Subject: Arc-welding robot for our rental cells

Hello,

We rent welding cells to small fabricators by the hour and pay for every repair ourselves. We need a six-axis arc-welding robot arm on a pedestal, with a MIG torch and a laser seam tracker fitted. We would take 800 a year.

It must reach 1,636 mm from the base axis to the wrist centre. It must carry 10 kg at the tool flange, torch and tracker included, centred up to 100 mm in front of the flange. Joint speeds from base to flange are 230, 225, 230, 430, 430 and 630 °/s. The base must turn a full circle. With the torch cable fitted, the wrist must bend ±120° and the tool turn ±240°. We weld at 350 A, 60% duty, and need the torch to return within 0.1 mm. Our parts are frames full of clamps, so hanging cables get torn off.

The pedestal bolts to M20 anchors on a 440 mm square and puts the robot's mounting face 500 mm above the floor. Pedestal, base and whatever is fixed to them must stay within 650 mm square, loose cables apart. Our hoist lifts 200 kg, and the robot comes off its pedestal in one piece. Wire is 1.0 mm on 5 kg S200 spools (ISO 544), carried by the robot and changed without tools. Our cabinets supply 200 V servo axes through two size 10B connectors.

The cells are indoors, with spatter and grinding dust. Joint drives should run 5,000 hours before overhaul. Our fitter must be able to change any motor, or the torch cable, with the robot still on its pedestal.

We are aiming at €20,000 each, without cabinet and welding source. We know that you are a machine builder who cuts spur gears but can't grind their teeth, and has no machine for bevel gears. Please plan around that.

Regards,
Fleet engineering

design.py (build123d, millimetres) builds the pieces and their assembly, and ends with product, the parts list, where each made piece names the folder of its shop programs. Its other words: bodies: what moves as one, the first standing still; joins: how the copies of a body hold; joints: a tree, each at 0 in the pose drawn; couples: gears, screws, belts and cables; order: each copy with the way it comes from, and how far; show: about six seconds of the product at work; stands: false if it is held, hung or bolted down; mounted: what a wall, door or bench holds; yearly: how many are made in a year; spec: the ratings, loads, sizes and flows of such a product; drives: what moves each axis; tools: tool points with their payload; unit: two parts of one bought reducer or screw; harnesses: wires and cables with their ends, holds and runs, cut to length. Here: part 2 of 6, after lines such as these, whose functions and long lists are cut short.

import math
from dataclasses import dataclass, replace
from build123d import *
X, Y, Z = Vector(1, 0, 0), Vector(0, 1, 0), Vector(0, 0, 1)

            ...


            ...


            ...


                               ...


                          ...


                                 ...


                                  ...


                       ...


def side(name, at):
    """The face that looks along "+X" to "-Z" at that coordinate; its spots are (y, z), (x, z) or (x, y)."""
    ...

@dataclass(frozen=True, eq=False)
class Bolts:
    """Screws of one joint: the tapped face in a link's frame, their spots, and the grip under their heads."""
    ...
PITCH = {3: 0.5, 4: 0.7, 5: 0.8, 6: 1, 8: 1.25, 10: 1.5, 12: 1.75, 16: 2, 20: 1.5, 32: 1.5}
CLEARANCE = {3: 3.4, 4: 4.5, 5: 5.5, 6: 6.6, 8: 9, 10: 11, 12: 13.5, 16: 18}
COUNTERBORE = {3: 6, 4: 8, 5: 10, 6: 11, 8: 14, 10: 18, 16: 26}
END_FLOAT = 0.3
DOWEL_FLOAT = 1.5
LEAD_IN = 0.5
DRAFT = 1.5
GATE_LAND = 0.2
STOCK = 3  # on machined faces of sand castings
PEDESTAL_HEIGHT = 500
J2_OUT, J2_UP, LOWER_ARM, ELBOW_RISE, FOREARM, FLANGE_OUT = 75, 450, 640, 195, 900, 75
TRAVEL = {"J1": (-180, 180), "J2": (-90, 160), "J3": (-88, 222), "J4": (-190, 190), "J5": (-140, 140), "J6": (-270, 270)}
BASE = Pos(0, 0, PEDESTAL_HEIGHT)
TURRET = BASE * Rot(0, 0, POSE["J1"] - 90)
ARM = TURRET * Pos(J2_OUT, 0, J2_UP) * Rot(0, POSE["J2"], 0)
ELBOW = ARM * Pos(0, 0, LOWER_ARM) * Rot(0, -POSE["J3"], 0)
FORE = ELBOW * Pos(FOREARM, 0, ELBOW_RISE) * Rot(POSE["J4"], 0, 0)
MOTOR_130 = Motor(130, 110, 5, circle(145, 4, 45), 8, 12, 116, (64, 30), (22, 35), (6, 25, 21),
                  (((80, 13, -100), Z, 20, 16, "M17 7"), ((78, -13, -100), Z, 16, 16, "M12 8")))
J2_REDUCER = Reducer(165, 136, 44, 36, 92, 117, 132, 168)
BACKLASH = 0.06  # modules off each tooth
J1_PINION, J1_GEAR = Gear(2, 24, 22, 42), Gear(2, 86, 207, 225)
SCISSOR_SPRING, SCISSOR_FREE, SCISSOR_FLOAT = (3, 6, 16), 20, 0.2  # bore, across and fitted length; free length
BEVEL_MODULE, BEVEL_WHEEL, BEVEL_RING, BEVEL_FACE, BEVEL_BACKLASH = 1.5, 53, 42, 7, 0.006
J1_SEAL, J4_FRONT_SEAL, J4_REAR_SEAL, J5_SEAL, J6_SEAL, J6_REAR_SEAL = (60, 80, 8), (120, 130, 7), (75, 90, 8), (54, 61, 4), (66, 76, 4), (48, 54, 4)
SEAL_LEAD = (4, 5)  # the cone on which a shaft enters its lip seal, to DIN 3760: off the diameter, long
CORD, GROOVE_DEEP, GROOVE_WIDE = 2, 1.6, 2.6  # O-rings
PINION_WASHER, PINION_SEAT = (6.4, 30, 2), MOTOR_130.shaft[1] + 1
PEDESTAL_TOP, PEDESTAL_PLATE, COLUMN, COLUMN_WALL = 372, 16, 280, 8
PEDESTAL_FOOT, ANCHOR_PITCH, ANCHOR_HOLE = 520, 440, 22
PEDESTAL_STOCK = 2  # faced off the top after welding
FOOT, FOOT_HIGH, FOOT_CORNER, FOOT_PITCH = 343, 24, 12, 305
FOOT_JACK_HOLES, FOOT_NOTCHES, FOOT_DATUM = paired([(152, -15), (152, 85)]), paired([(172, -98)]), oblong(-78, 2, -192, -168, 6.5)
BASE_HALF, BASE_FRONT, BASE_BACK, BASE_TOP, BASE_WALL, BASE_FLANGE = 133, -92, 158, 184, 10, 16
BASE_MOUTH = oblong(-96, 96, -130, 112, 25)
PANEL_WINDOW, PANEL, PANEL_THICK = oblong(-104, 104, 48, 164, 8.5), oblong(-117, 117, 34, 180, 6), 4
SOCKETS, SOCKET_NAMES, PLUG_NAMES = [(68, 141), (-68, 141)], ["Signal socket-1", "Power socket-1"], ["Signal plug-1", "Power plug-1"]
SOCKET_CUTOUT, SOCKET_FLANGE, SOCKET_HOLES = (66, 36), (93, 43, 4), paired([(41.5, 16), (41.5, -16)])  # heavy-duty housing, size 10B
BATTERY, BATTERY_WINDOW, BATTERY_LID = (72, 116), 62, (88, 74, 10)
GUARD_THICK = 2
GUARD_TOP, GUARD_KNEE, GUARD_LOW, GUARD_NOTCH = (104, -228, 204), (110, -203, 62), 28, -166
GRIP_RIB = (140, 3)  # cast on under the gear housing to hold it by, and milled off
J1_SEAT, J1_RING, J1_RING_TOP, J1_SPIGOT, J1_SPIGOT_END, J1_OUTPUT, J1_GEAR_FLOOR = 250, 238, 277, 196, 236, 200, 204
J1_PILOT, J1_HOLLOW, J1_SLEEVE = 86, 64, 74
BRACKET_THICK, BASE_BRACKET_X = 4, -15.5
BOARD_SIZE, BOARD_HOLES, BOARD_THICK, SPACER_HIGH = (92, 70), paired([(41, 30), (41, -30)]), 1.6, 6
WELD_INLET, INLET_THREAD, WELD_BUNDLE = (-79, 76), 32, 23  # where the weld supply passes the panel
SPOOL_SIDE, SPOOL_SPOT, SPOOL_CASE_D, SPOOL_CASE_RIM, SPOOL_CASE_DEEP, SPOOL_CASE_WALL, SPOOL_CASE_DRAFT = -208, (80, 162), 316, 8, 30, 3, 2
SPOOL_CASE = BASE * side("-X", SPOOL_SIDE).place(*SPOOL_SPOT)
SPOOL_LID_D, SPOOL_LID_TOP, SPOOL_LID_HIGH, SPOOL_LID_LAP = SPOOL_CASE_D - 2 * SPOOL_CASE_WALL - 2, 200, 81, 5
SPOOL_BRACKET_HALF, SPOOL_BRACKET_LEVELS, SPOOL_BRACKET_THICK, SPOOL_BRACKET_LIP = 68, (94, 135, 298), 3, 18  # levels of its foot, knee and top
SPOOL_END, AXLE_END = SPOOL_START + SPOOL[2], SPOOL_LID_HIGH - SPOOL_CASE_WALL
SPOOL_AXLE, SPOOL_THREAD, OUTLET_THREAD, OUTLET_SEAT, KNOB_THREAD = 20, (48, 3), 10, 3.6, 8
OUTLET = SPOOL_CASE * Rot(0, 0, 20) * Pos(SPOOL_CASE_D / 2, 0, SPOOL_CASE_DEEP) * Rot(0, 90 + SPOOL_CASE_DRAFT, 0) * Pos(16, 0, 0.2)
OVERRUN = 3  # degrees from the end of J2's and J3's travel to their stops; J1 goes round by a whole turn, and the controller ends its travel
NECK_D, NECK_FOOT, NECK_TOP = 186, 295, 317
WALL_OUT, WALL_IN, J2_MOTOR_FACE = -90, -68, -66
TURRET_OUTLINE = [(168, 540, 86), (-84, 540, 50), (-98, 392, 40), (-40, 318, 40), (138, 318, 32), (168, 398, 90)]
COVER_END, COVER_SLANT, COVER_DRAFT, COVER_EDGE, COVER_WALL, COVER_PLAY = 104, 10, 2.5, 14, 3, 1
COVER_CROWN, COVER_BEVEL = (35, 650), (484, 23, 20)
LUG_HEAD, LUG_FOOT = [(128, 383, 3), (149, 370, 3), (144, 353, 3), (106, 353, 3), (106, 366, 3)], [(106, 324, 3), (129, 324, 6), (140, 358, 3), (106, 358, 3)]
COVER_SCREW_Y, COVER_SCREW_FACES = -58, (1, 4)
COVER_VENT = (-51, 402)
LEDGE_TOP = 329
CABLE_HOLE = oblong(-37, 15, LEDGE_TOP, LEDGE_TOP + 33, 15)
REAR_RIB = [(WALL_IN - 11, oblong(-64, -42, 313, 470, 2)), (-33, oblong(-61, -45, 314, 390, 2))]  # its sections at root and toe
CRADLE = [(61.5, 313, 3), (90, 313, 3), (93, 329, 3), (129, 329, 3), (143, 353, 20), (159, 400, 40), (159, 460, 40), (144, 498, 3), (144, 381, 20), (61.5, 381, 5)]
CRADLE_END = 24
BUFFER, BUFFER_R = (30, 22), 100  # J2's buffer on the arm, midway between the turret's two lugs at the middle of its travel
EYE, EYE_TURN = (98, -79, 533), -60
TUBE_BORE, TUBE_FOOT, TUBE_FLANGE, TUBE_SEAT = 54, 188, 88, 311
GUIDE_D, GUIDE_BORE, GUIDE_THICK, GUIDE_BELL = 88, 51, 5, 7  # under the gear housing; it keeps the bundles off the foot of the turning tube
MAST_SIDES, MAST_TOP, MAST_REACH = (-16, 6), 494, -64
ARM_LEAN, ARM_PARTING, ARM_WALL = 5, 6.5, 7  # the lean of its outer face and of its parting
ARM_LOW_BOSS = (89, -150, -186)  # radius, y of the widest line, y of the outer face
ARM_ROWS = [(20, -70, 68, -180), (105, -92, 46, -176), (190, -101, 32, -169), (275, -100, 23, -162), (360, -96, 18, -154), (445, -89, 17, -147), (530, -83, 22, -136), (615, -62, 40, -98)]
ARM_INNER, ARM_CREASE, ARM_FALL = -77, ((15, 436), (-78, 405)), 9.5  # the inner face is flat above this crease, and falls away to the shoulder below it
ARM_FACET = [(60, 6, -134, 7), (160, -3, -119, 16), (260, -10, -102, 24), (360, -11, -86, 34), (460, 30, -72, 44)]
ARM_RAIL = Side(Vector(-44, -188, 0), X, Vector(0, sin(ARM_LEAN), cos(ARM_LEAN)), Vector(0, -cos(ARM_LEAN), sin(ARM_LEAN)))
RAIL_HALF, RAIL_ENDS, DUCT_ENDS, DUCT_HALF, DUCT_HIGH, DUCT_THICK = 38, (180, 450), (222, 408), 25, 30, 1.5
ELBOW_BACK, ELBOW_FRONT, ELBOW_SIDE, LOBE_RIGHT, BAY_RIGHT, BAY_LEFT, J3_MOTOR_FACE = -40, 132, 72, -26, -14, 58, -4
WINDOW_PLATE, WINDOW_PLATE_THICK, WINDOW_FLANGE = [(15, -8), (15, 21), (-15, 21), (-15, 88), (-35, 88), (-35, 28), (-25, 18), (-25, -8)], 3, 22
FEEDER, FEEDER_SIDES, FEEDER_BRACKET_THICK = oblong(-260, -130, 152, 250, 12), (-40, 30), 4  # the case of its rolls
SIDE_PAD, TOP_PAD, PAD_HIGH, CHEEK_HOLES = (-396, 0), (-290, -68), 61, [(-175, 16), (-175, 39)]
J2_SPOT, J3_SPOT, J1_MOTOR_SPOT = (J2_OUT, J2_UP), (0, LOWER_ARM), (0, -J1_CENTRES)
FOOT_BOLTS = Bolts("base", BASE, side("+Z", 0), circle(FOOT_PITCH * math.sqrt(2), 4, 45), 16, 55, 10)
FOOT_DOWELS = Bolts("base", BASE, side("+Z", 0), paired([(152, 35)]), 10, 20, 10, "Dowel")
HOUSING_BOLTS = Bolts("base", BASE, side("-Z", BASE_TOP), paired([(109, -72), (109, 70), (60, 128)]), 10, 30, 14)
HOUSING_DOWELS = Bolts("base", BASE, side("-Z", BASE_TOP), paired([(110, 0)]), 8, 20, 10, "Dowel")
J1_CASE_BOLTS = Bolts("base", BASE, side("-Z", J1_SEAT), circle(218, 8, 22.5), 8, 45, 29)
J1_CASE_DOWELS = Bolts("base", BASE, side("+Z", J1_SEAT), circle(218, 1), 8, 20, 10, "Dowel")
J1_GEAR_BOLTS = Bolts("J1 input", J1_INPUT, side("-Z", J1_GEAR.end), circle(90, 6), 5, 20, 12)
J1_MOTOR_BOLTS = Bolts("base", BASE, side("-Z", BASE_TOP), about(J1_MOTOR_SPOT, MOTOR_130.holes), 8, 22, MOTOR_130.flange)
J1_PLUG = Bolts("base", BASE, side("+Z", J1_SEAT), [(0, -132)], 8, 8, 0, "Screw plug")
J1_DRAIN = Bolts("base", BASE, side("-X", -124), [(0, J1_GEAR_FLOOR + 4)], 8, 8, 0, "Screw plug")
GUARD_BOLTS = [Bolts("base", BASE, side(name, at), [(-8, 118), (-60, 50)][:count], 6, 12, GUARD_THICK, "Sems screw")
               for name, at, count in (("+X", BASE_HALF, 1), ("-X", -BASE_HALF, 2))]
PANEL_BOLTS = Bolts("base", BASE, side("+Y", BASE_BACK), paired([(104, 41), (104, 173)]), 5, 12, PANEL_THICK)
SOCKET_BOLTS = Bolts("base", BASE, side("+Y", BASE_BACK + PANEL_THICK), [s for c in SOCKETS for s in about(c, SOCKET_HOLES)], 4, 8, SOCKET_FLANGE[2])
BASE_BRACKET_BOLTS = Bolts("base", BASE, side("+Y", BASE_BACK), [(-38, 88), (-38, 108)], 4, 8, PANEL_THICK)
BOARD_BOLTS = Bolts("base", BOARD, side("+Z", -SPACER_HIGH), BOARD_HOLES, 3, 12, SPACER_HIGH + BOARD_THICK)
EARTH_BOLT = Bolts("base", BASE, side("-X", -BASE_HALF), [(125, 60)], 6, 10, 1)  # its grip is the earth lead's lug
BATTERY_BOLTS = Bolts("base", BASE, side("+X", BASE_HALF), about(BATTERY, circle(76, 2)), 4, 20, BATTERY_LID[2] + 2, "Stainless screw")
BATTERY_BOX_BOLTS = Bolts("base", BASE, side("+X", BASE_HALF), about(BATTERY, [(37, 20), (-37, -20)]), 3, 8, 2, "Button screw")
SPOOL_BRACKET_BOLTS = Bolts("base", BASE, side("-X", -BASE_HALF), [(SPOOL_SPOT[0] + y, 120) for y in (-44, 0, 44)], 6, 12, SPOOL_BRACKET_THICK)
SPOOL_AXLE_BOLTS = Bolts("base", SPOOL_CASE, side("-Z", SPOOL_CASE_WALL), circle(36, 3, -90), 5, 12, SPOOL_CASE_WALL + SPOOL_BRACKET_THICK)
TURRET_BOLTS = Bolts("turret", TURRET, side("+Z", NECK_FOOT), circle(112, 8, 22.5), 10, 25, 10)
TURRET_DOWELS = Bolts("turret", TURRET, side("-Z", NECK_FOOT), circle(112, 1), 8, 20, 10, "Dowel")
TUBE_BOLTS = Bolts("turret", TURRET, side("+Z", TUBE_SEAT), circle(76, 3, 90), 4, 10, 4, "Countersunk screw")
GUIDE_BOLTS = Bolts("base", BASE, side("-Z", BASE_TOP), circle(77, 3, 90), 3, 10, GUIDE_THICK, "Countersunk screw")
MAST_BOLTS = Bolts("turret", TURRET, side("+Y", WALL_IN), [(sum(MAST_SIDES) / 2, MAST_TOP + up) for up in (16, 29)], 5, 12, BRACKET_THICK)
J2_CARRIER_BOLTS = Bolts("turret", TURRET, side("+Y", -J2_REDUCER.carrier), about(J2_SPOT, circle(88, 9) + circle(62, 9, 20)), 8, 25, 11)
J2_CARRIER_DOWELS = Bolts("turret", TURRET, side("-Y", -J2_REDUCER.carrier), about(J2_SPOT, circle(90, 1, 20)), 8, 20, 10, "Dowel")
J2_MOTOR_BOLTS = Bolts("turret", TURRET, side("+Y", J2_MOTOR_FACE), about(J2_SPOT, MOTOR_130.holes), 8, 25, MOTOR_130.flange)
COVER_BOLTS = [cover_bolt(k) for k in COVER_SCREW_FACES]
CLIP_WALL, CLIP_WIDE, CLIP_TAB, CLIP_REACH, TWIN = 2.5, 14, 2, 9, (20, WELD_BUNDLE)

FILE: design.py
CLIPS = {
    "base": ((22,), Bolts("base", BASE, side("-X", BASE_BRACKET_X - BRACKET_THICK), [(88, 86)], 4, 6, CLIP_TAB), 90),
    "mast": ((WELD_BUNDLE, 22), Bolts("turret", TURRET, side("+Z", MAST_TOP), [(-15.5, 0)], 5, 8, CLIP_TAB), 180),
    "turret": (TWIN, Bolts("turret", TURRET, side("+Z", LEDGE_TOP), [(-41, -100)], 5, 12, CLIP_TAB), 0),
    "arm low": (TWIN, Bolts("arm", ARM, ARM_RAIL, [(-32, RAIL_ENDS[0] + 18)], 5, 12, CLIP_TAB), 0),
    "arm high": (TWIN, Bolts("arm", ARM, ARM_RAIL, [(-32, RAIL_ENDS[1] - 18)], 5, 12, CLIP_TAB), 0),
    "elbow": (TWIN, Bolts("elbow", ELBOW, side("+Y", BAY_RIGHT + 2), [(72, 84)], 5, 12, CLIP_TAB), 90),
    "window": ((10,), Bolts("elbow", ELBOW, side("+Y", WINDOW_PLATE[0][0]), [(76, 1)], 4, 6, CLIP_TAB), -90),
    "feeder": ((12,), Bolts("elbow", ELBOW, side("+Y", FEEDER_SIDES[0]), [(-122, 122)], 4, 6, CLIP_TAB), 20),
    "forearm": ((10,), Bolts("forearm", FORE, side("+Z", PAD_HIGH), [TOP_PAD], 5, 8, CLIP_TAB), 90),
}
KEY_PLUG = Bolts("base", BASE, side("-X", -BASE_HALF), CLIPS["base"][1].spots, 8, 8, 0, "Screw plug")  # a key passes here to free the harness from the panel

# ================================================================ features
# Each works on the open BuildPart, and notes itself in FEATURES, from which the piece's programs are written.
FEATURES = []


def note(kind, **sizes):
    FEATURES.append({"kind": kind, **sizes})


def rounded(corners):
    """For each corner (a, b, radius) of an outline: where its arc begins, its middle and its end."""
    arcs = []
    for before, (a, b, r), after in zip(corners[-1:] + corners[:-1], corners, corners[1:] + corners[:1]):
        here = Vector(a, b)
        back, on = (Vector(*before[:2]) - here).normalized(), (Vector(*after[:2]) - here).normalized()
        half = back.get_angle(on) / 2
        arcs.append((here + back * (r / tan(half)), here + (back + on).normalized() * (r / sin(half) - r), here + on * (r / tan(half))) if r else (here,) * 3)
    return arcs


def sketch(face, corners):
    """The outline through those corners, lying on that face."""
    arcs = [[face.at(p.X, p.Y) for p in arc] for arc in rounded(corners)]
    edges = []
    for (start, middle, end), following in zip(arcs, arcs[1:] + arcs[:1]):
        if (end - start).length > 1e-6:
            edges.append(Edge.make_three_point_arc(start, middle, end))
        if (following[0] - end).length > 1e-6:
            edges.append(Edge.make_line(end, following[0]))
    return Face(Wire(edges))


def inset(corners, by):
    """The same outline, that much smaller all round."""
    spots = [Vector(a, b) for a, b, _ in corners]
    hand = math.copysign(1, sum(p.cross(q).Z for p, q in zip(spots, spots[1:] + spots[:1])))
    smaller = []
    for before, here, after, (_, _, r) in zip(spots[-1:] + spots[:-1], spots, spots[1:] + spots[:1], corners):
        m, n = (Z.cross(step).normalized() * hand for step in (here - before, after - here))
        moved = here + (m + n) * (by / (1 + m.dot(n)))
        smaller.append((moved.X, moved.Y, r and max(r - by * math.copysign(1, m.cross(n).Z * hand), 0)))
    return smaller


def pad(face, corners, high, draft=0, mode=Mode.ADD):
    """An outline raised from a face."""
    outline = sketch(face, corners)
    outline = outline if outline.normal_at().dot(face.n) > 0 else sketch(face, corners[::-1])
    return extrude(outline, amount=high, taper=draft, mode=mode)


def spin(profile):
    """A closed profile of (diameter, z) revolved about z."""
    return Solid.revolve(Face(Wire.make_polygon([(d / 2, 0, z) for d, z in profile])), 360, Axis.Z)


def boss(face, spots, d, high, draft=0, mode=Mode.ADD):
    shape = spin([(0, 0), (d, 0), (d - 2 * high * tan(draft), high), (0, high)])
    add([face.place(*spot) * shape for spot in spots], mode=mode)


def ridge(face, pull):
    """Drafts an end face both ways from the parting, which runs through its origin."""
    for way in (1, -1):
        split(bisect_by=Plane(face.origin, z_dir=face.n + pull * way * tan(DRAFT)), keep=Keep.BOTTOM)


def steps(start, *lengths):
    """A stepped profile from z = start: (diameter, z where it ends), one after the other."""
    profile = []
    for d, end in lengths:
        profile += [(d, start), (d, end)]
        start = end
    return profile


def turned(outside, inside=None, edge=LEAD_IN):
    """A body of revolution between two profiles of (diameter, z); every square outer corner gets a lead-in."""
    inside = inside or [(0, outside[0][1]), (0, outside[-1][1])]
    ring = [Vector(d / 2, z) for d, z in outside + inside[::-1]]
    halves = [], []
    for k, (before, here, after) in enumerate(zip(ring[-1:] + ring[:-1], ring, ring[1:] + ring[:1])):
        back, on = before - here, after - here
        size = min(edge, 0.4 * back.length, 0.4 * on.length)
        broken = size and here.X and on.normalized().cross(back.normalized()).Z > 0.99
        halves[k >= len(outside)].extend((2 * p.X, p.Y) for p in ([here + back.normalized() * size, here + on.normalized() * size] if broken else [here]))
    note("turned", outside=halves[0], inside=halves[1][::-1])
    profile = halves[0] + halves[1]
    add(spin([p for k, p in enumerate(profile) if p[0] or profile[k - 1][0] or profile[(k + 1) % len(profile)][0]]))


def cove(d, r, z):
    """A round groove of radius r, down to that diameter."""
    note("cove", d=d, r=r, z=z)
    with Locations((0, 0, z)):
        Torus(d / 2 + r, r, mode=Mode.SUBTRACT)


def bell(face, d, r):
    """Rounds the mouth of a turned piece's bore."""
    note("bell", face=face, d=d, r=r)
    section = sketch(side("+Y", 0), [(0, 1, 0), (d / 2 + r, 1, 0), (d / 2 + r, 0, 0), (d / 2, 0, r), (d / 2, -r, 0), (0, -r, 0)])
    add(face.place() * Solid.revolve(section, 360, Axis.Z), mode=Mode.SUBTRACT)


def plate(face, corners, thick):
    """A flat piece whose top is that face."""
    note("plate", face=face, corners=corners, deep=thick)
    pad(face.flipped(), corners, thick)


def faced(face, corners, stock=STOCK + 2):
    """Milled flat right across that outline."""
    note("faced", face=face, corners=corners, stock=stock)
    pad(face, corners, stock, mode=Mode.SUBTRACT)


def profiled(face, corners, deep, stock):
    """Milled all round that outline, from a blank that stands so far outside it."""
    note("profiled", face=face, corners=corners, deep=deep, stock=stock)
    add(Solid.extrude(sketch(face, inset(corners, -2 * stock - 2)) - sketch(face, corners), face.n * -deep), mode=Mode.SUBTRACT)


def bevelled(face, corners, wide):
    """A bevel of 45 degrees round the outline of a face."""
    note("bevelled", face=face, corners=corners, wide=wide)
    low, outside = face.raised(-wide - 1), inset(corners, -1)
    kept = Solid.make_loft([sketch(low, outside).outer_wire(), sketch(face.raised(0.1), inset(corners, wide + 0.1)).outer_wire()], ruled=True)
    add(Solid.extrude(sketch(face.raised(-wide - 0.5), outside), face.n * (wide + 0.55)) - kept, mode=Mode.SUBTRACT)


def pocket(face, corners, deep, through=False):
    note("pocket", face=face, corners=corners, deep=deep, through=through)
    pad(face.flipped(), corners, deep, mode=Mode.SUBTRACT)


def bore(face, spot, d, deep, rough=0, fit=False):
    """A flat-bottomed bore; rough is the hole that is there already. A fit is H7 and has a lead-in."""
    note("bore", face=face, spot=spot, d=d, deep=deep, rough=rough, fit=fit)
    mouth = [(d + 2 * LEAD_IN, 0), (d, -LEAD_IN)] if fit else [(d, 0)]
    add(face.place(*spot) * spin([(0, 0), *mouth, (d, -deep), (0, -deep)]), mode=Mode.SUBTRACT)


def drilled(face, spots, d, deep, through=False, tap=None, thread=0, ream=False, flat=False, sink=0):
    """Holes of full diameter to that depth; threads are drawn at their major diameter."""
    note("drilled", face=face, spots=spots, d=d, deep=deep, through=through, tap=tap, thread=thread, ream=ream, flat=flat, sink=sink)
    mouth = [(tap, 0), (tap, -thread)] + [(d, -thread)] * (thread < deep) if tap else [(sink, 0), (d, (d - sink) / 2)] if sink else [(d, 0)]
    tip = 0 if through or flat else d / 2 * tan(20)
    shape = spin([(0, 0), *mouth, *[(d, -deep)] * (thread < deep), (0, -deep - tip)])
    add([face.place(*spot) * shape for spot in spots], mode=Mode.SUBTRACT)


def flats(face, across, d, long, count=2):
    """Flats on a round end of that diameter."""
    for k in range(count):
        pocket(face.moved(Rot(0, 0, 360 * k / count)), oblong(-d / 2 - 4, d / 2 + 4, across / 2, across / 2 + 9, 4.2), long)


def gland(face, d):
    """A counterbore in which the next face squeezes an O-ring by a fifth."""
    bore(face, (0, 0), d + 2 * GROOVE_WIDE, GROOVE_DEEP, rough=d)


def thread_depth(bolts):
    return math.ceil(bolts.length - bolts.grip + 1.5 * PITCH[bolts.d])


def gate_land(rim, edge):
    """The flat on a moulding's rim along which its gate is cut off"""
    pad(rim, oblong(-6, 6, edge - 1, edge + GATE_LAND), 2.6)


def tapped(bolts, frame=None, through=0, above=0):
    """The tapped holes of a screw joint: blind, or through a wall of that thickness."""
    thread = (through or thread_depth(bolts)) + above
    drilled(bolts.seen(frame).raised(above), bolts.spots, round(bolts.d - PITCH[bolts.d], 1), thread if through else thread + math.ceil(2.5 * PITCH[bolts.d]),
            through=bool(through), tap=bolts.d, thread=thread)


def cleared(bolts, frame=None, sunk=0, from_joint=False):
    """The clearance holes of a screw joint, counterbored so deep."""
    top = bolts.seen(frame).raised(bolts.grip)
    if sunk:
        drilled(top.raised(sunk), bolts.spots, COUNTERBORE[bolts.d], sunk, flat=True)
    drilled(bolts.seen(frame).flipped() if from_joint else top, bolts.spots, CLEARANCE[bolts.d], bolts.grip, through=True,
            sink=2.24 * bolts.d * (bolts.kind == "Countersunk screw"))


def dowelled(dowels, frame=None, upper=False):
    """Reamed holes: tight in the piece that keeps the dowels, a slip fit in the upper one."""
    face = dowels.seen(frame)
    drilled(face.flipped() if upper else face, dowels.spots, dowels.d + (0.03 if upper else -0.02), dowels.grip + 2, ream=True)


def clocked(dowel, frame=None):
    """The radial slot in the flange of a reducer or mount. A register centres it and its screws pass the torque, so its one dowel only sets its turn"""
    face, wide = dowel.seen(frame).flipped(), dowel.d + 0.03
    middle = face.at(*dowel.spots[0])
    with BuildSketch(Plane(middle, Vector(middle.X, middle.Y), face.n), mode=Mode.PRIVATE) as slot:
        SlotCenterToCenter(DOWEL_FLOAT, wide)
    extrude(slot.sketch, dowel.grip + 2, -face.n, mode=Mode.SUBTRACT)


def port(plug, deep):
    """A grease port with a taper thread, in a cast or curved skin."""
    drilled(plug.face.raised(8), plug.spots, round(plug.d - PITCH[plug.d], 1), deep + 8, tap=plug.d, thread=thread_depth(plug) + 8)


def zero_hole(face, spot):
    """Each axis has one on both sides of its joint. They lie in line at its zero, where a two-pin gauge enters them"""
    drilled(face.raised(2), [spot], 3, 5)


def cast(outer, cores=(), cheeks=()):
    """The casting: the pattern's shape less its cores. Cheeks are cores that lie outside, round an undercut."""
    note("cast", outer=outer, cores=cores, cheeks=cheeks)
    for core in cores:
        add(core, mode=Mode.SUBTRACT)


def flank(module, teeth, shift=0, backlash=BACKLASH):
    """Radius and half angle of an involute tooth at its root, at the start, middle and end of its flank."""
    pitch = module * teeth / 2
    base, root, tip = pitch * cos(20), pitch + module * (shift - 1.25), pitch + module * (shift + 1)
    involute = lambda r: math.degrees(math.tan(math.acos(base / r)) - math.acos(base / r))
    half = math.degrees((math.pi / 2 + 2 * shift * tan(20) - backlash) / teeth) + involute(pitch)
    start = max(base, root)
    return [(root, half - involute(start))] + [(r, half - involute(r)) for r in (start, 0.6 * start + 0.4 * tip, tip)]


def hobbed(gear):
    """Cuts the teeth in a turned blank; one tooth points along x."""
    note("hobbed", gear=gear)
    root, start, middle, tip = flank(gear.module, gear.teeth, gear.shift)
    spot = lambda p, k, way: Vector(p[0], 0, gear.start).rotate(Axis.Z, 360 * k / gear.teeth + way * p[1])
    beyond = (tip[0] + gear.module, tip[1])
    edges = [Edge.make_three_point_arc(*(spot(p, k, way) for p in (start, middle, tip))) for k, way in ((0, 1), (1, -1))]
    edges += Wire.make_polygon([spot(tip, 0, 1), spot(beyond, 0, 1), spot(beyond, 1, -1), spot(tip, 1, -1)], close=False).edges()
    floor = [spot(start, 0, 1), *[spot(root, 0, 1), spot(root, 1, -1)] * (root[0] < start[0]), spot(start, 1, -1)]
    gap = Solid.extrude(Face(Wire(edges + Wire.make_polygon(floor, close=False).edges())), Z * (gear.end - gear.start))
    with PolarLocations(0, gear.teeth):
        add(gap, mode=Mode.SUBTRACT)


def spring_pockets(scissor, way):
    """Half of each spring's bed. It bears on one end in the gear (way 1), and on the other in the ring (-1)."""
    _, d, long = SCISSOR_SPRING
    face = side("+Z", scissor.gear.end) if way > 0 else side("-Z", scissor.gear.end).moved(Rot(0, 0, -2 * scissor.gear.slack))
    for turn in scissor.turns:
        pocket(face.moved(turn), centred((scissor.r, way * END_FLOAT / 2), d + 3.4, long + END_FLOAT, 1.7), d / 2 + 0.1)


def bevel_teeth(teeth, mate):
    """Straight bevel teeth round z with their apex at the origin. Gives (diameter, z) of the root at toe and heel."""
    cone = math.degrees(math.atan2(teeth, mate))
    r, z = BEVEL_MODULE * teeth / 2, BEVEL_MODULE * mate / 2
    toe = 1 - BEVEL_FACE / math.hypot(r, z)
    root, *profile = flank(BEVEL_MODULE, teeth / cos(cone), backlash=BEVEL_BACKLASH)

    def spot(radius, angle):
        up = radius * cos(angle) - r / cos(cone)
        return Vector(r + up * cos(cone), radius * sin(angle), z - up * sin(cone))

    profile.insert(0, (root[0] - 0.4, root[1]))
    heel = [spot(*p) for p in profile] + [spot(p[0], -p[1]) for p in profile[::-1]]
    section = lambda p: Wire([Edge.make_line(*p[:2]), Edge.make_three_point_arc(*p[1:4]), Edge.make_line(*p[3:5]), Edge.make_three_point_arc(*p[4:7]), Edge.make_line(*p[6:]), Edge.make_line(p[7], p[0])])
    with PolarLocations(0, teeth):
        add(Solid.make_loft([section([p * k for p in heel]) for k in (0.995, toe + 0.005)], ruled=True))
    foot = spot(root[0], 0)
    return [(2 * foot.X * k, foot.Z * k) for k in (toe, 1)]


def keyway(d, wide, start, end):
    """A broached keyway to DIN 6885, on the +x side."""
    reach = d / 2 + {4: 1.8, 6: 2.8}[wide]
    note("keyway", wide=wide, reach=reach, start=start, end=end)
    pad(side("+Z", start), oblong(0, reach, -wide / 2, wide / 2), end - start, mode=Mode.SUBTRACT)


def key_floor(d, wide):
    return d / 2 - {4: 2.5, 6: 3.5}[wide]


def keyseat(d, wide, long, middle):
    pocket(side("+X", d / 2), oblong(-wide / 2, wide / 2, middle - long / 2, middle + long / 2, wide / 2), d / 2 - key_floor(d, wide))


def trimmed(polygon, origin, way):
    """What is left of a flat polygon on the side of the origin that way points to."""
    kept = []
    for p, q in zip(polygon, polygon[1:] + polygon[:1]):
        a, b = (p - origin).dot(way), (q - origin).dot(way)
        kept += [p] * (a >= 0) + ([p + (q - p) * (a / (a - b))] if a * b < 0 else [])
    return kept


def folded(thick, up, first, *flanges):
    """Bent sheet, inner radius one thickness, from the sharp-cornered faces of one skin; the metal lies toward up from the first.
    A flange is (number of the face it hangs on, relief at the ends of its bend, corners that begin with the bent edge)."""
    polygons = [[Vector(p) for p in corners] for corners in (first, *(f[2] for f in flanges))]
    middles = [sum(p, Vector()) / len(p) for p in polygons]
    normal = (polygons[0][1] - polygons[0][0]).cross(polygons[0][2] - polygons[0][1]).normalized()
    normals, bends = [normal * math.copysign(1, normal.dot(up))], []
    for k, (parent, relief, corners) in enumerate(flanges, 1):
        origin, edge, n = Vector(corners[0]), (Vector(corners[1]) - Vector(corners[0])).normalized(), normals[parent]
        out, on = ((w - edge * w.dot(edge)).normalized() for w in (origin - middles[parent], middles[k] - origin))
        along, angle = out.cross(n), math.degrees(math.atan2(on.dot(n), on.dot(out)))
        setback = thick * (2 if angle > 0 else 1) * tan(abs(angle) / 2)
        normals.append(along.cross(on))
        polygons[parent], polygons[k] = trimmed(polygons[parent], origin - out * setback, -out), trimmed(polygons[k], origin + on * setback, on)
        bends.append(dict(parent=parent, child=k, origin=origin, along=along, out=out, on=on, angle=angle, setback=setback, relief=relief))
    solids = [Solid.extrude(Face(Wire.make_polygon(p)), n * thick) for p, n in zip(polygons, normals)]
    for b in bends:
        ends = [[(p - b["origin"]).dot(b["along"]) for p in polygons[k] if abs((p - b["origin"]).dot(way) - b["setback"]) < 1e-4] for k, way in ((b["parent"], -b["out"]), (b["child"], b["on"]))]
        b["span"] = max(map(min, ends)) + b["relief"], min(map(max, ends)) - b["relief"]
        p, q = (b["origin"] - b["out"] * b["setback"] + b["along"] * s for s in b["span"])
        n = normals[b["parent"]] * thick
        axis = Axis(p + n * 2, b["along"]) if b["angle"] > 0 else Axis(p - n, -b["along"])
        solids.append(Solid.revolve(Face(Wire.make_polygon([p, q, q + n, p + n])), abs(b["angle"]), axis))
    note("folded", thick=thick, polygons=polygons, normals=normals, bends=bends)
    add(solids[0].fuse(*solids[1:], tol=1e-4))


def border(faces):
    """The edges round a patch of faces."""
    edges = [edge for face in faces for edge in face.edges()]
    return [edge for edge in edges if edges.count(edge) == 1]


def rim_of(part, axis, last=True):
    """The edges round the last or first flat face along an axis."""
    return part.faces().filter_by(GeomType.PLANE).sort_by(axis)[-1 if last else 0].outer_wire().edges()


# ================================================================ pedestal and base
CENTRE = (0, 0)


def make_pedestal_foot():
    with BuildPart() as foot:
        top = side("+Z", PEDESTAL_PLATE)
        plate(top, square(PEDESTAL_FOOT, 20), PEDESTAL_PLATE)
        drilled(top, circle(ANCHOR_PITCH * math.sqrt(2), 4, 45) + [CENTRE], ANCHOR_HOLE, PEDESTAL_PLATE, through=True)  # anchors and vent
    return foot.part


def make_pedestal_wall():
    with BuildPart() as wall:
        plate(side("+Y", COLUMN / 2), oblong(-COLUMN / 2, COLUMN / 2 - COLUMN_WALL, PEDESTAL_PLATE, PEDESTAL_HEIGHT - PEDESTAL_PLATE), COLUMN_WALL)
    return wall.part


def make_pedestal_top():
    with BuildPart() as top:
        plate(side("+Z", 0), square(PEDESTAL_TOP, 10), PEDESTAL_PLATE)
        faced(side("+Z", 0), square(PEDESTAL_TOP), PEDESTAL_STOCK)
        tapped(FOOT_BOLTS, through=PEDESTAL_PLATE)
        dowelled(FOOT_DOWELS)
    return top.part

def make_base():
    a, b, inner = FOOT / 2, FOOT / 2 - FOOT_CORNER, BASE_HALF - BASE_WALL
    with BuildPart() as core:
        pad(side("+Z", -25), oblong(-inner, inner, -135, BASE_BACK - BASE_WALL, 14), BASE_TOP - BASE_FLANGE + 25)
        fillet(rim_of(core, Axis.Z), 4)
        pad(side("+Z", 0), BASE_MOUTH, BASE_TOP + 25)
    with BuildPart() as base:
        pad(side("+Z", -STOCK), [(a, -b, 3), (a, b, 3), (b, a, 3), (-b, a, 3), (-a, b, 3), (-a, -b, 3), (-b, -a, 3), (b, -a, 3)], FOOT_HIGH + STOCK, DRAFT)
        pad(side("+Z", FOOT_HIGH), oblong(-BASE_HALF - 4, BASE_HALF + 4, BASE_FRONT, BASE_BACK + 4, 16), BASE_TOP + STOCK - FOOT_HIGH, 1)
        cast(base.part, [core.part])
        faced(side("-Z", 0), square(FOOT + 2))
        faced(side("+Z", BASE_TOP), oblong(-a, a, BASE_FRONT, a))
        for face, start, end in ((side("+X", BASE_HALF), BASE_FRONT, BASE_BACK), (side("-X", -BASE_HALF), BASE_FRONT, BASE_BACK), (side("+Y", BASE_BACK), -BASE_HALF, BASE_HALF)):
            pocket(face.raised(5), oblong(start - 14, end + 14, FOOT_HIGH + 2, BASE_TOP + 14, 11), 5)
        pocket(side("+Y", BASE_BACK), PANEL_WINDOW, BASE_WALL + 1, through=True)
        pocket(side("+X", BASE_HALF), [(*spot, 8.5) for spot in about(BATTERY, circle(BATTERY_WINDOW * math.sqrt(2), 4, 45))], BASE_WALL + 1, through=True)
        for spot in FOOT_NOTCHES:  # datum notches
            pocket(side("+Z", FOOT_HIGH), centred(spot, 44, 48, 11), 10)
        cleared(FOOT_BOLTS, sunk=FOOT_HIGH - FOOT_BOLTS.grip + 3, from_joint=True)
        drilled(side("-Z", 0), FOOT_JACK_HOLES, 10.2, FOOT_HIGH, through=True, tap=12, thread=FOOT_HIGH)
        cleared(HOUSING_BOLTS, sunk=BASE_FLANGE - HOUSING_BOLTS.grip, from_joint=True)
        dowelled(replace(HOUSING_DOWELS, grip=BASE_FLANGE), upper=True)
        dowelled(FOOT_DOWELS, upper=True)
        pocket(side("-Z", 0), FOOT_DATUM, 8)
        for bolts in (*GUARD_BOLTS, SPOOL_BRACKET_BOLTS, BATTERY_BOLTS, BATTERY_BOX_BOLTS, EARTH_BOLT, KEY_PLUG, replace(PANEL_BOLTS, spots=PANEL_BOLTS.spots[:2])):
            tapped(bolts, through=BASE_WALL)
        tapped(replace(PANEL_BOLTS, spots=PANEL_BOLTS.spots[2:]))
        drilled(PANEL_BOLTS.face, [spot for spot in SOCKET_BOLTS.spots if abs(spot[0]) > PANEL_WINDOW[1][0]], CLEARANCE[5], 2)  # room for the tips of the sockets' outer screws
    return base.part


def make_gear_housing():
    under, seat, skirt = side("-Z", BASE_TOP), side("+Z", J1_SEAT), 14 + STOCK
    outline = oblong(-BASE_HALF - 0.5, BASE_HALF + 0.5, -BASE_BACK, BASE_BACK + 0.5, 14)
    with BuildPart() as housing:
        parting = side("+Z", BASE_TOP - STOCK)
        loft([sketch(parting, outline), sketch(parting.raised(skirt), inset(outline, 0.5)), sketch(seat.raised(STOCK), square(J1_RING + 3, J1_RING / 2))], ruled=True)
        for way in (1, -1):  # the front corners are cut back to follow the guard
            split(bisect_by=Plane(parting.at(way * (BASE_HALF + 1), BASE_FRONT), z_dir=(way, -tan(8), tan(DRAFT))), keep=Keep.BOTTOM)
        pad(parting, oblong(-72, 72, -180, -60, 22), 26, DRAFT)  # deck over the motor
        pad(parting, oblong(-54, 54, -172, -60, 24), J1_SEAT - BASE_TOP + 2 * STOCK, 2)  # nose over the pinion
        boss(seat.raised(STOCK).flipped(), [CENTRE], J1_GEAR.tip_d, J1_SEAT - J1_GEAR_FLOOR, 3, Mode.SUBTRACT)
        pad(parting.flipped(), centred(CENTRE, GRIP_RIB[0], 260, 10), GRIP_RIB[1], DRAFT)
        cast(housing.part)
        faced(under, oblong(-136, 136, -182, 162), STOCK + GRIP_RIB[1])
        faced(seat, oblong(-126, 126, -172, 144))
        bore(seat, CENTRE, J1_SPIGOT, J1_SEAT - J1_SPIGOT_END + 1, rough=170, fit=True)
        bore(side("+Z", J1_SPIGOT_END), CENTRE, J1_GEAR.tip_d + 6, J1_SPIGOT_END - J1_GEAR_FLOOR - STOCK, rough=168)
        bore(side("+Z", J1_GEAR_FLOOR + STOCK), CENTRE, J1_GEAR.tip_d + 6, STOCK)
        bore(side("+Z", J1_GEAR_FLOOR), CENTRE, J1_HOLLOW, J1_GEAR_FLOOR - BASE_TOP + STOCK + GRIP_RIB[1] + 0.2)
        bore(side("+Z", J1_GEAR_FLOOR), CENTRE, J1_SEAL[1], J1_SEAL[2], rough=J1_HOLLOW, fit=True)
        bore(under, J1_MOTOR_SPOT, MOTOR_130.pilot, MOTOR_130.pilot_high + 1, fit=True)
        bore(under, J1_MOTOR_SPOT, J1_PINION.tip_d + 6, 55)
        cleared(J1_CASE_BOLTS, from_joint=True)
        drilled(under.raised(GRIP_RIB[1]), J1_CASE_BOLTS.spots, COUNTERBORE[8], J1_SEAT - BASE_TOP - J1_CASE_BOLTS.grip + GRIP_RIB[1], flat=True)
        tapped(HOUSING_BOLTS)
        tapped(J1_MOTOR_BOLTS)
        tapped(GUIDE_BOLTS)
        tapped(J1_PLUG, through=12)
        port(J1_DRAIN, 35)
        dowelled(HOUSING_DOWELS)
        dowelled(J1_CASE_DOWELS)
    return housing.part


def make_motor_guard():
    (xt, yt, zt), (xk, yk, zk) = GUARD_TOP, GUARD_KNEE
    flare = (xk - xt) / (yk - yt)
    xs, xn, step = BASE_HALF + GUARD_THICK, xt + flare * (GUARD_NOTCH - yt), BASE_TOP - 3
    ys = yt + (xs - xt) / flare
    cheek = [GUARD_TOP, GUARD_KNEE, (xn, GUARD_NOTCH, GUARD_LOW), (xs, ys, GUARD_LOW), (xs, ys, step), (xn, GUARD_NOTCH, step), (xn, GUARD_NOTCH, zt)]
    wing = [(xs, ys, step), (xs, ys, GUARD_LOW), (xs, -40, GUARD_LOW), (xs, 16, 86), (xs, 14, 111), (xs, -68, step)]
    roof = [(xt - 3, yt, zt), (xn - 3, GUARD_NOTCH, zt), (76, GUARD_NOTCH, zt), (62, -184, zt)]
    chin = [(xk - 3, yk, zk), (xn - 3, GUARD_NOTCH, GUARD_LOW)]
    left = lambda corners: [(-x, y, z) for x, y, z in corners]
    whole = lambda half: left(half[:1]) + half + left(half[:0:-1])
    with BuildPart() as guard:
        folded(GUARD_THICK, Y, whole([GUARD_TOP, GUARD_KNEE]), (0, 3, whole(roof)), (0, 3, whole(chin)), (0, 3, cheek), (0, 3, left(cheek)), (3, 0, wing), (4, 0, left(wing)))
        for bolts in GUARD_BOLTS:
            cleared(bolts)
    return guard.part


def make_connector_panel():
    with BuildPart() as panel:
        plate(SOCKET_BOLTS.face, PANEL, PANEL_THICK)
        for spot in SOCKETS:  # cut-outs for size 10B heavy-duty housings
            pocket(SOCKET_BOLTS.face, centred(spot, *SOCKET_CUTOUT, 2), PANEL_THICK, through=True)
        drilled(SOCKET_BOLTS.face, [WELD_INLET], INLET_THREAD + 0.5, PANEL_THICK, through=True)
        cleared(PANEL_BOLTS)
        cleared(BASE_BRACKET_BOLTS)
        tapped(SOCKET_BOLTS, through=PANEL_THICK)
    return panel.part


def make_base_bracket():
    x, low, foot, high = BASE_BRACKET_X, 80, 116, 154
    with BuildPart() as bracket:
        folded(BRACKET_THICK, -X, [(x, BASE_BACK, low), (x, BASE_BACK, high), (x, 49, high), (x, 49, low)],
               (0, 0, [(x, BASE_BACK, low), (x, BASE_BACK, foot), (-46, BASE_BACK, foot), (-46, BASE_BACK, low)]))
        for bolts in (BASE_BRACKET_BOLTS, BOARD_BOLTS, CLIPS["base"][1]):
            tapped(bolts, BASE, through=BRACKET_THICK)
    return bracket.part


def make_encoder_board():
    with BuildPart() as board:
        with BuildSketch():
            Rectangle(*BOARD_SIZE)
            with Locations(*BOARD_HOLES):
                Circle(3.2 / 2, mode=Mode.SUBTRACT)
        extrude(amount=BOARD_THICK)
    return board.part


def make_battery_lid():
    wide, high, deep = BATTERY_LID
    rim, spots = side("+Z", 0), about((-BATTERY[0], -BATTERY[1]), BATTERY_BOLTS.spots)
    with BuildPart() as room:
        pad(rim, centred(CENTRE, wide - 4, high - 4, 4), deep - 2, 3)
        fillet(rim_of(room, Axis.Z), 1)
    with BuildPart() as lid:
        pad(rim, centred(CENTRE, wide, high, 6), deep, 3)
        fillet(rim_of(lid, Axis.Z), 2.5)
        add(room.part, mode=Mode.SUBTRACT)
        boss(rim.raised(deep - 1.5).flipped(), spots, 9.5, deep - 1.5, 1)
        pad(rim.raised(deep), centred(CENTRE, wide - 22, 1.6, 0), 0.5, 10)  # rib
        boss(rim.raised(deep).flipped(), [(9 - wide / 2, high / 2 - 7)], 7, 0.6, 10, Mode.SUBTRACT)  # dimple
        pins = [rim.place(*spot) * Solid.make_cone(2.5, CLEARANCE[4] / 2, deep) for spot in spots]
        note("moulded", blank=lid.part, rim=rim, notches=pins)
        add(pins, mode=Mode.SUBTRACT)
    return lid.part


def make_spool_bracket():
    (low, knee, top), wall, out = SPOOL_BRACKET_LEVELS, -BASE_HALF, SPOOL_SIDE + SPOOL_BRACKET_THICK
    front, back = (SPOOL_SPOT[0] + way * (SPOOL_BRACKET_HALF - SPOOL_BRACKET_THICK) for way in (-1, 1))
    near, far, lip, waist = front + 10, back - 10, SPOOL_SIDE + SPOOL_BRACKET_LIP, knee + 24
    with BuildPart() as bracket:
        folded(SPOOL_BRACKET_THICK, -X, [(out, near, knee), (out, far, knee), (out, far, waist - 12), (out, back, waist), (out, back, top), (out, front, top), (out, front, waist), (out, near, waist - 12)],
               (0, 0, [(out, near, knee), (out, far, knee), (wall, far, knee), (wall, near, knee)]),
               (1, 0, [(wall, near, knee), (wall, far, knee), (wall, far, low), (wall, near, low)]),
               *[(0, 0, [(out, y, waist), (out, y, top), (lip, y, top), (lip, y, waist)]) for y in (front, back)])
        cleared(SPOOL_BRACKET_BOLTS)
        cleared(replace(SPOOL_AXLE_BOLTS, face=side("-Z", 0), grip=SPOOL_BRACKET_THICK), BASE)
    return bracket.part


def spool_band(z):
    """The diameter of the spool case's drafted band."""
    return SPOOL_CASE_D - 2 * (SPOOL_CASE_DEEP - z) * tan(SPOOL_CASE_DRAFT)


def make_spool_case():
    wall, deep, rim = SPOOL_CASE_WALL, SPOOL_CASE_DEEP, -SPOOL_CASE_RIM
    seat = side("+Z", 0).moved(SPOOL_CASE.inverse() * OUTLET)
    section = [(0, 0, 0), (spool_band(rim) / 2 - wall, 0, 1.5), (spool_band(rim) / 2 - wall + 0.5, rim, 1), (spool_band(rim) / 2, rim, 1), (spool_band(deep) / 2, deep, 0),
               (spool_band(deep) / 2 - wall, deep, 0), (spool_band(wall) / 2 - wall, wall, 1.5), (0, wall, 0)]
    with BuildPart() as case:
        revolve(sketch(side("+Y", 0), section), Axis.Z)
        pad(seat.flipped(), oblong(-deep, deep - 17, -10, 10), OUTLET_SEAT)  # flat seat for the outlet
        gate_land(side("-Z", deep), SPOOL_CASE_D / 2)
        split(bisect_by=Plane.XY.offset(deep), keep=Keep.BOTTOM)
        note("moulded", blank=case.part, rim=side("-Z", deep))
        cleared(replace(SPOOL_AXLE_BOLTS, grip=wall))
        drilled(seat, [CENTRE], OUTLET_THREAD + 0.5, OUTLET_SEAT, through=True)
    return case.part


def make_spool_lid():
    wall, deep, start = SPOOL_CASE_WALL, SPOOL_CASE_DEEP, SPOOL_CASE_DEEP - SPOOL_LID_LAP
    r, crown = SPOOL_LID_D / 2, SPOOL_LID_TOP / 2
    section = [(0, AXLE_END, 0), (crown - 1.1, AXLE_END, 17), (r - wall - 0.3, deep + 2.6, 3), (r - wall, start, 0), (r, start, 0), (r - 0.3, deep + 4, 6), (crown, SPOOL_LID_HIGH, 20), (0, SPOOL_LID_HIGH, 0)]
    with BuildPart() as lid:
        revolve(sketch(side("+Y", 0), section), Axis.Z)
        note("moulded", blank=lid.part, rim=side("+Z", start))
        drilled(side("+Z", SPOOL_LID_HIGH), [CENTRE], CLEARANCE[KNOB_THREAD], wall, through=True)
    return lid.part


def make_j1_pinion():  # its screw is sunk, so that the motor, less its encoder, drops clear and slides out over the foot
    start, d = MOTOR_130.pilot_high + 3, MOTOR_130.shaft[0]
    with BuildPart() as pinion:
        turned(steps(start, (38, J1_PINION.start), (J1_PINION.tip_d, J1_PINION.end)), steps(start, (d, PINION_SEAT), (PINION_WASHER[1] + 1, J1_PINION.end)))
        hobbed(J1_PINION)
        keyway(d, MOTOR_130.key[0], start, J1_PINION.end)
    return pinion.part


def make_j1_centre_gear():
    with BuildPart() as gear:
        turned(steps(J1_GEAR.start, (J1_GEAR.tip_d, J1_GEAR.end)), steps(J1_GEAR.start, (140, J1_GEAR.end - J1_GEAR_BOLTS.grip), (J1_SLEEVE, J1_GEAR.end)))
        cleared(J1_GEAR_BOLTS)
        hobbed(J1_GEAR)
    return gear.part


def make_cable_tube():
    top = TUBE_SEAT + TUBE_BOLTS.grip
    with BuildPart() as tube:
        turned([(J1_SEAL[0] - SEAL_LEAD[0], TUBE_FOOT)] + steps(TUBE_FOOT + SEAL_LEAD[1], (J1_SEAL[0], TUBE_SEAT), (TUBE_FLANGE - 0.2, top)),
               steps(TUBE_FOOT, (TUBE_BORE, top)), edge=0.2)
        bell(side("+Z", top), TUBE_BORE, 5)
        cleared(TUBE_BOLTS)
    return tube.part


def make_cable_guide():
    start, end = BASE_TOP - GUIDE_THICK, TUBE_FOOT - 1
    with BuildPart() as guide:
        turned(steps(start, (GUIDE_D, BASE_TOP), (J1_HOLLOW - 0.2, end)), steps(start, (GUIDE_BORE, end)))
        bell(side("-Z", start), GUIDE_BORE, GUIDE_BELL)
        cleared(GUIDE_BOLTS)
    return guide.part


def make_cable_mast():
    (back, front), z, half = MAST_SIDES, MAST_TOP - BRACKET_THICK, CLIP_WIDE / 2 + 1
    root, top = [(back, WALL_IN, z), (front, WALL_IN, z)], MAST_BOLTS.spots[-1][1] + 8
    with BuildPart() as mast:
        folded(BRACKET_THICK, Z, root + [(front, half, z), (MAST_REACH, half, z), (MAST_REACH, -half, z), (back - 6, -half, z), (back, -half - 6, z)],
               (0, 0, root + [(front, WALL_IN, top), (back, WALL_IN, top)]))
        cleared(MAST_BOLTS)
        tapped(CLIPS["mast"][1], through=BRACKET_THICK)
    return mast.part


# ================================================================ turret
def make_turret():
    parting, half = side("+Y", (WALL_IN + WALL_OUT) / 2), (WALL_IN - WALL_OUT) / 2
    motor_face, carrier_face, floor = side("+Y", J2_MOTOR_FACE), side("-Y", -J2_REDUCER.carrier), side("+Z", NECK_TOP)
    with BuildPart() as cheek:
        for face, high in ((parting, 185), (parting.flipped(), 40)):
            pad(face, oblong(-108, 108, NECK_FOOT - 18, LEDGE_TOP + 22, 8), high, DRAFT)
    with BuildPart() as heel:  # the neck rises into the wall, and a haunch blends the two
        boss(side("+Z", NECK_FOOT), [CENTRE], NECK_D, 60)
        pad(side("+X", -NECK_D / 2), [(-NECK_D / 2, NECK_FOOT, 0), (-45, NECK_FOOT, 0), (-45, NECK_TOP, 0), (WALL_IN, LEDGE_TOP, 0), (WALL_OUT, LEDGE_TOP, 0), (WALL_OUT, NECK_TOP + 4, 0),
                                      (-NECK_D / 2, NECK_TOP, 0)], NECK_D, mode=Mode.INTERSECT)
    with BuildPart() as cradle:
        pad(parting, CRADLE, CRADLE_END - parting.origin.Y, 1)
        split(bisect_by=Plane((0, CRADLE_END, 390), z_dir=(0, cos(40), sin(40))), keep=Keep.BOTTOM)
    with BuildPart() as turret:
        outline = inset(TURRET_OUTLINE, COVER_WALL + COVER_PLAY - half * tan(COVER_DRAFT))  # the cover slides over the wall
        pad(parting.flipped(), outline, half, COVER_DRAFT)
        fillet(rim_of(turret, Axis.Y, last=False), 1.5)
        pad(parting, outline, half, COVER_DRAFT)
        for corners in (centred(J2_SPOT, MOTOR_130.size + 6, MOTOR_130.size + 6, 20), oblong(64, 148, 375, 490, 4)):  # motor pad
            pad(parting, corners, half + 2 + STOCK, 5)
        boss(parting.flipped(), [J2_SPOT], 126, half + 2 + STOCK, 5)  # reducer pad
        boss(floor.flipped(), [CENTRE], NECK_D, NECK_TOP - NECK_FOOT + STOCK)
        add([heel.part, cradle.part])
        loft([sketch(side("+Y", y), corners) for y, corners in REAR_RIB])
        for corners, high in ((LUG_HEAD, 27), (LUG_FOOT, 25)):  # the block that backs the front stop lug
            pad(parting.flipped(), corners, half + high, DRAFT)
        for way in (1, -1):  # J2's buffer meets these lugs
            reach = Pos(J2_OUT, 0, J2_UP) * Rot(0, way * ((TRAVEL["J2"][1] - TRAVEL["J2"][0]) / 2 + OVERRUN), 0)
            pad(parting.flipped().moved(reach), oblong(*sorted(way * (BUFFER[0] / 2 + x) for x in (-0.7, 25)), BUFFER_R - 15, BUFFER_R + 7, 3), half + 24, DRAFT)
        pad(parting.flipped(), oblong(-49, 14, 308, LEDGE_TOP + 2, 4), half + 19, DRAFT)  # ledge for the clip
        for bolts in COVER_BOLTS:  # lugs for the cover
            lug = bolts.face
            up = math.copysign(1, lug.v.Y)
            loft([Face(Wire.make_polygon([lug.at(-w, v * up), lug.at(w, v * up), lug.at(w, v * up, -deep), lug.at(-w, v * up, -deep)])) for v, w, deep in ((parting.origin.Y - COVER_SCREW_Y, 11, 20), (8, 10, 17))])
        cast(turret.part, cheeks=[cheek.part])
        faced(side("-Z", NECK_FOOT), square(NECK_D + 2))
        bore(side("-Z", NECK_FOOT), CENTRE, J1_PILOT, 4, fit=True)
        bore(side("-Z", NECK_FOOT), CENTRE, J1_SEAL[0] + 0.15, NECK_TOP - NECK_FOOT + 1)
        bore(floor, CENTRE, TUBE_FLANGE, NECK_TOP - TUBE_SEAT, rough=J1_SEAL[0])
        gland(TUBE_BOLTS.face, J1_SEAL[0])
        pocket(motor_face.raised(STOCK + 1), centred((J2_OUT - 10, J2_UP + 10), MOTOR_130.size + 24, MOTOR_130.size + 24, 17), STOCK + 1)
        bore(motor_face, J2_SPOT, MOTOR_130.pilot, MOTOR_130.pilot_high + 1, fit=True)
        bore(carrier_face.raised(STOCK + 1), J2_SPOT, 128, STOCK + 1)
        bore(carrier_face, J2_SPOT, J2_REDUCER.pilot_d, 21, fit=True)
        pocket(side("-Y", WALL_OUT), CABLE_HOLE, 2 * half + 1, through=True)
        pocket(side("-Y", WALL_OUT - 20), oblong(-61, 26, LEDGE_TOP, LEDGE_TOP + 24, 11), 20)
        cleared(TURRET_BOLTS, sunk=LEDGE_TOP - NECK_FOOT - TURRET_BOLTS.grip, from_joint=True)
        cleared(J2_CARRIER_BOLTS, sunk=9, from_joint=True)
        for bolts in (J2_MOTOR_BOLTS, TUBE_BOLTS, MAST_BOLTS, CLIPS["turret"][1], *COVER_BOLTS):
            tapped(bolts)
        dowelled(TURRET_DOWELS)
        dowelled(J2_CARRIER_DOWELS)
        zero_hole(side("+Z", EYE[2] + 3), (J2_OUT, parting.origin.Y))
        drilled(side("+Z", EYE[2] + 4), [EYE[:2]], 21, 4, flat=True)
        drilled(side("+Z", EYE[2]), [EYE[:2]], 8.5, 25, tap=10, thread=21)
    return turret.part


def cover_body(less):
    """The J2 motor cover as a solid, that much under its skin."""
    (middle, crown), (crease, bevel, blend) = COVER_CROWN, COVER_BEVEL
    profile = [(crown - 400, 280, 0), (crown, 280, 0), (crown, crease, blend), (crown - 80 * tan(bevel), crease + 80, 0), (crown - 400, crease + 80, 0)]
    axis = Pos(middle, COVER_END, 0) * Rot(0, 0, 90 - COVER_SLANT) * Pos(-crown, 0, 0) * Rot(0, 0, -45)
    with BuildPart() as body:
        pad(side("+Y", WALL_OUT), inset(TURRET_OUTLINE, less / cos(COVER_DRAFT) - (WALL_IN - WALL_OUT) * tan(COVER_DRAFT)), 240, COVER_DRAFT)
        add(axis * Solid.revolve(sketch(side("+Y", 0), inset(profile, less)), 90, Axis.Z), mode=Mode.INTERSECT)
        fillet(border([face for face in body.faces() if face.normal_at().Y > 0.5]), COVER_EDGE - less)
    return body.part


def make_j2_motor_cover():
    rim, start = side("+Y", WALL_OUT), WALL_OUT - 1
    with BuildPart() as notch:  # passes the neck, the harness and the ribs, and on top the lifting eye and J2's zero hole
        pad(side("+Z", NECK_TOP - 3), [(-69, start, 0), (96.5, start, 0), (92, 44, 10), (-28, 44, 10), (-66, -28, 10)], 53)
        pad(side("+Z", EYE[2] - 6), [(J2_OUT - 4, start, 0), (EYE[0] + 12, start, 0), (EYE[0] + 11, WALL_IN, 10), (J2_OUT - 3, WALL_IN, 3)], 16)
    with BuildPart() as cover:
        add(cover_body(0))
        add(cover_body(COVER_WALL), mode=Mode.SUBTRACT)
        note("moulded", blank=cover.part, rim=rim, notches=(cover.part & notch.part).solids())
        add(notch.part, mode=Mode.SUBTRACT)
        for bolts in COVER_BOLTS:
            cleared(bolts)
        drilled(side("+Y", COVER_END + 11), [COVER_VENT], 3, 7, through=True)
    return cover.part


# ================================================================ lower arm
def arm_section(row, less):
    z, back, front, outer = row
    widest, inner = ARM_LOW_BOSS[1] + z * tan(ARM_PARTING), ARM_INNER + 20
    out, into = (widest - outer), (inner - widest)
    corners = [(back + out * tan(3), outer, out / 2), (front - out * tan(3), outer, 0.6 * out), (front, widest, 40), (front - into * tan(3), inner, 0), (back + into * tan(16), inner, 0), (back, widest, 6)]
    return sketch(side("+Z", z), inset(corners, less))


def facet_section(z, x, y, fall, less):
    return sketch(side("+Z", 0).moved(Pos(x, y, z) * Rot(0, 0, -fall)), oblong(-40, 90, -less, 60))


def arm_shank(less):
    """The shank as a solid, that much under its skin: a bowed loft with two flats and a long facet on its inner side."""
    apex, heel = (Vector(x, ARM_INNER, z) for x, z in ARM_CREASE)
    with BuildPart() as shank:
        loft([arm_section(row, less) for row in ARM_ROWS])
        for normal in (Y, Y.rotate(Axis((0, 0, 0), heel - apex), ARM_FALL)):
            split(bisect_by=Plane(apex - normal * less, z_dir=normal), keep=Keep.BOTTOM)
        loft([facet_section(*row, less) for row in ARM_FACET], mode=Mode.SUBTRACT)
    return shank.part
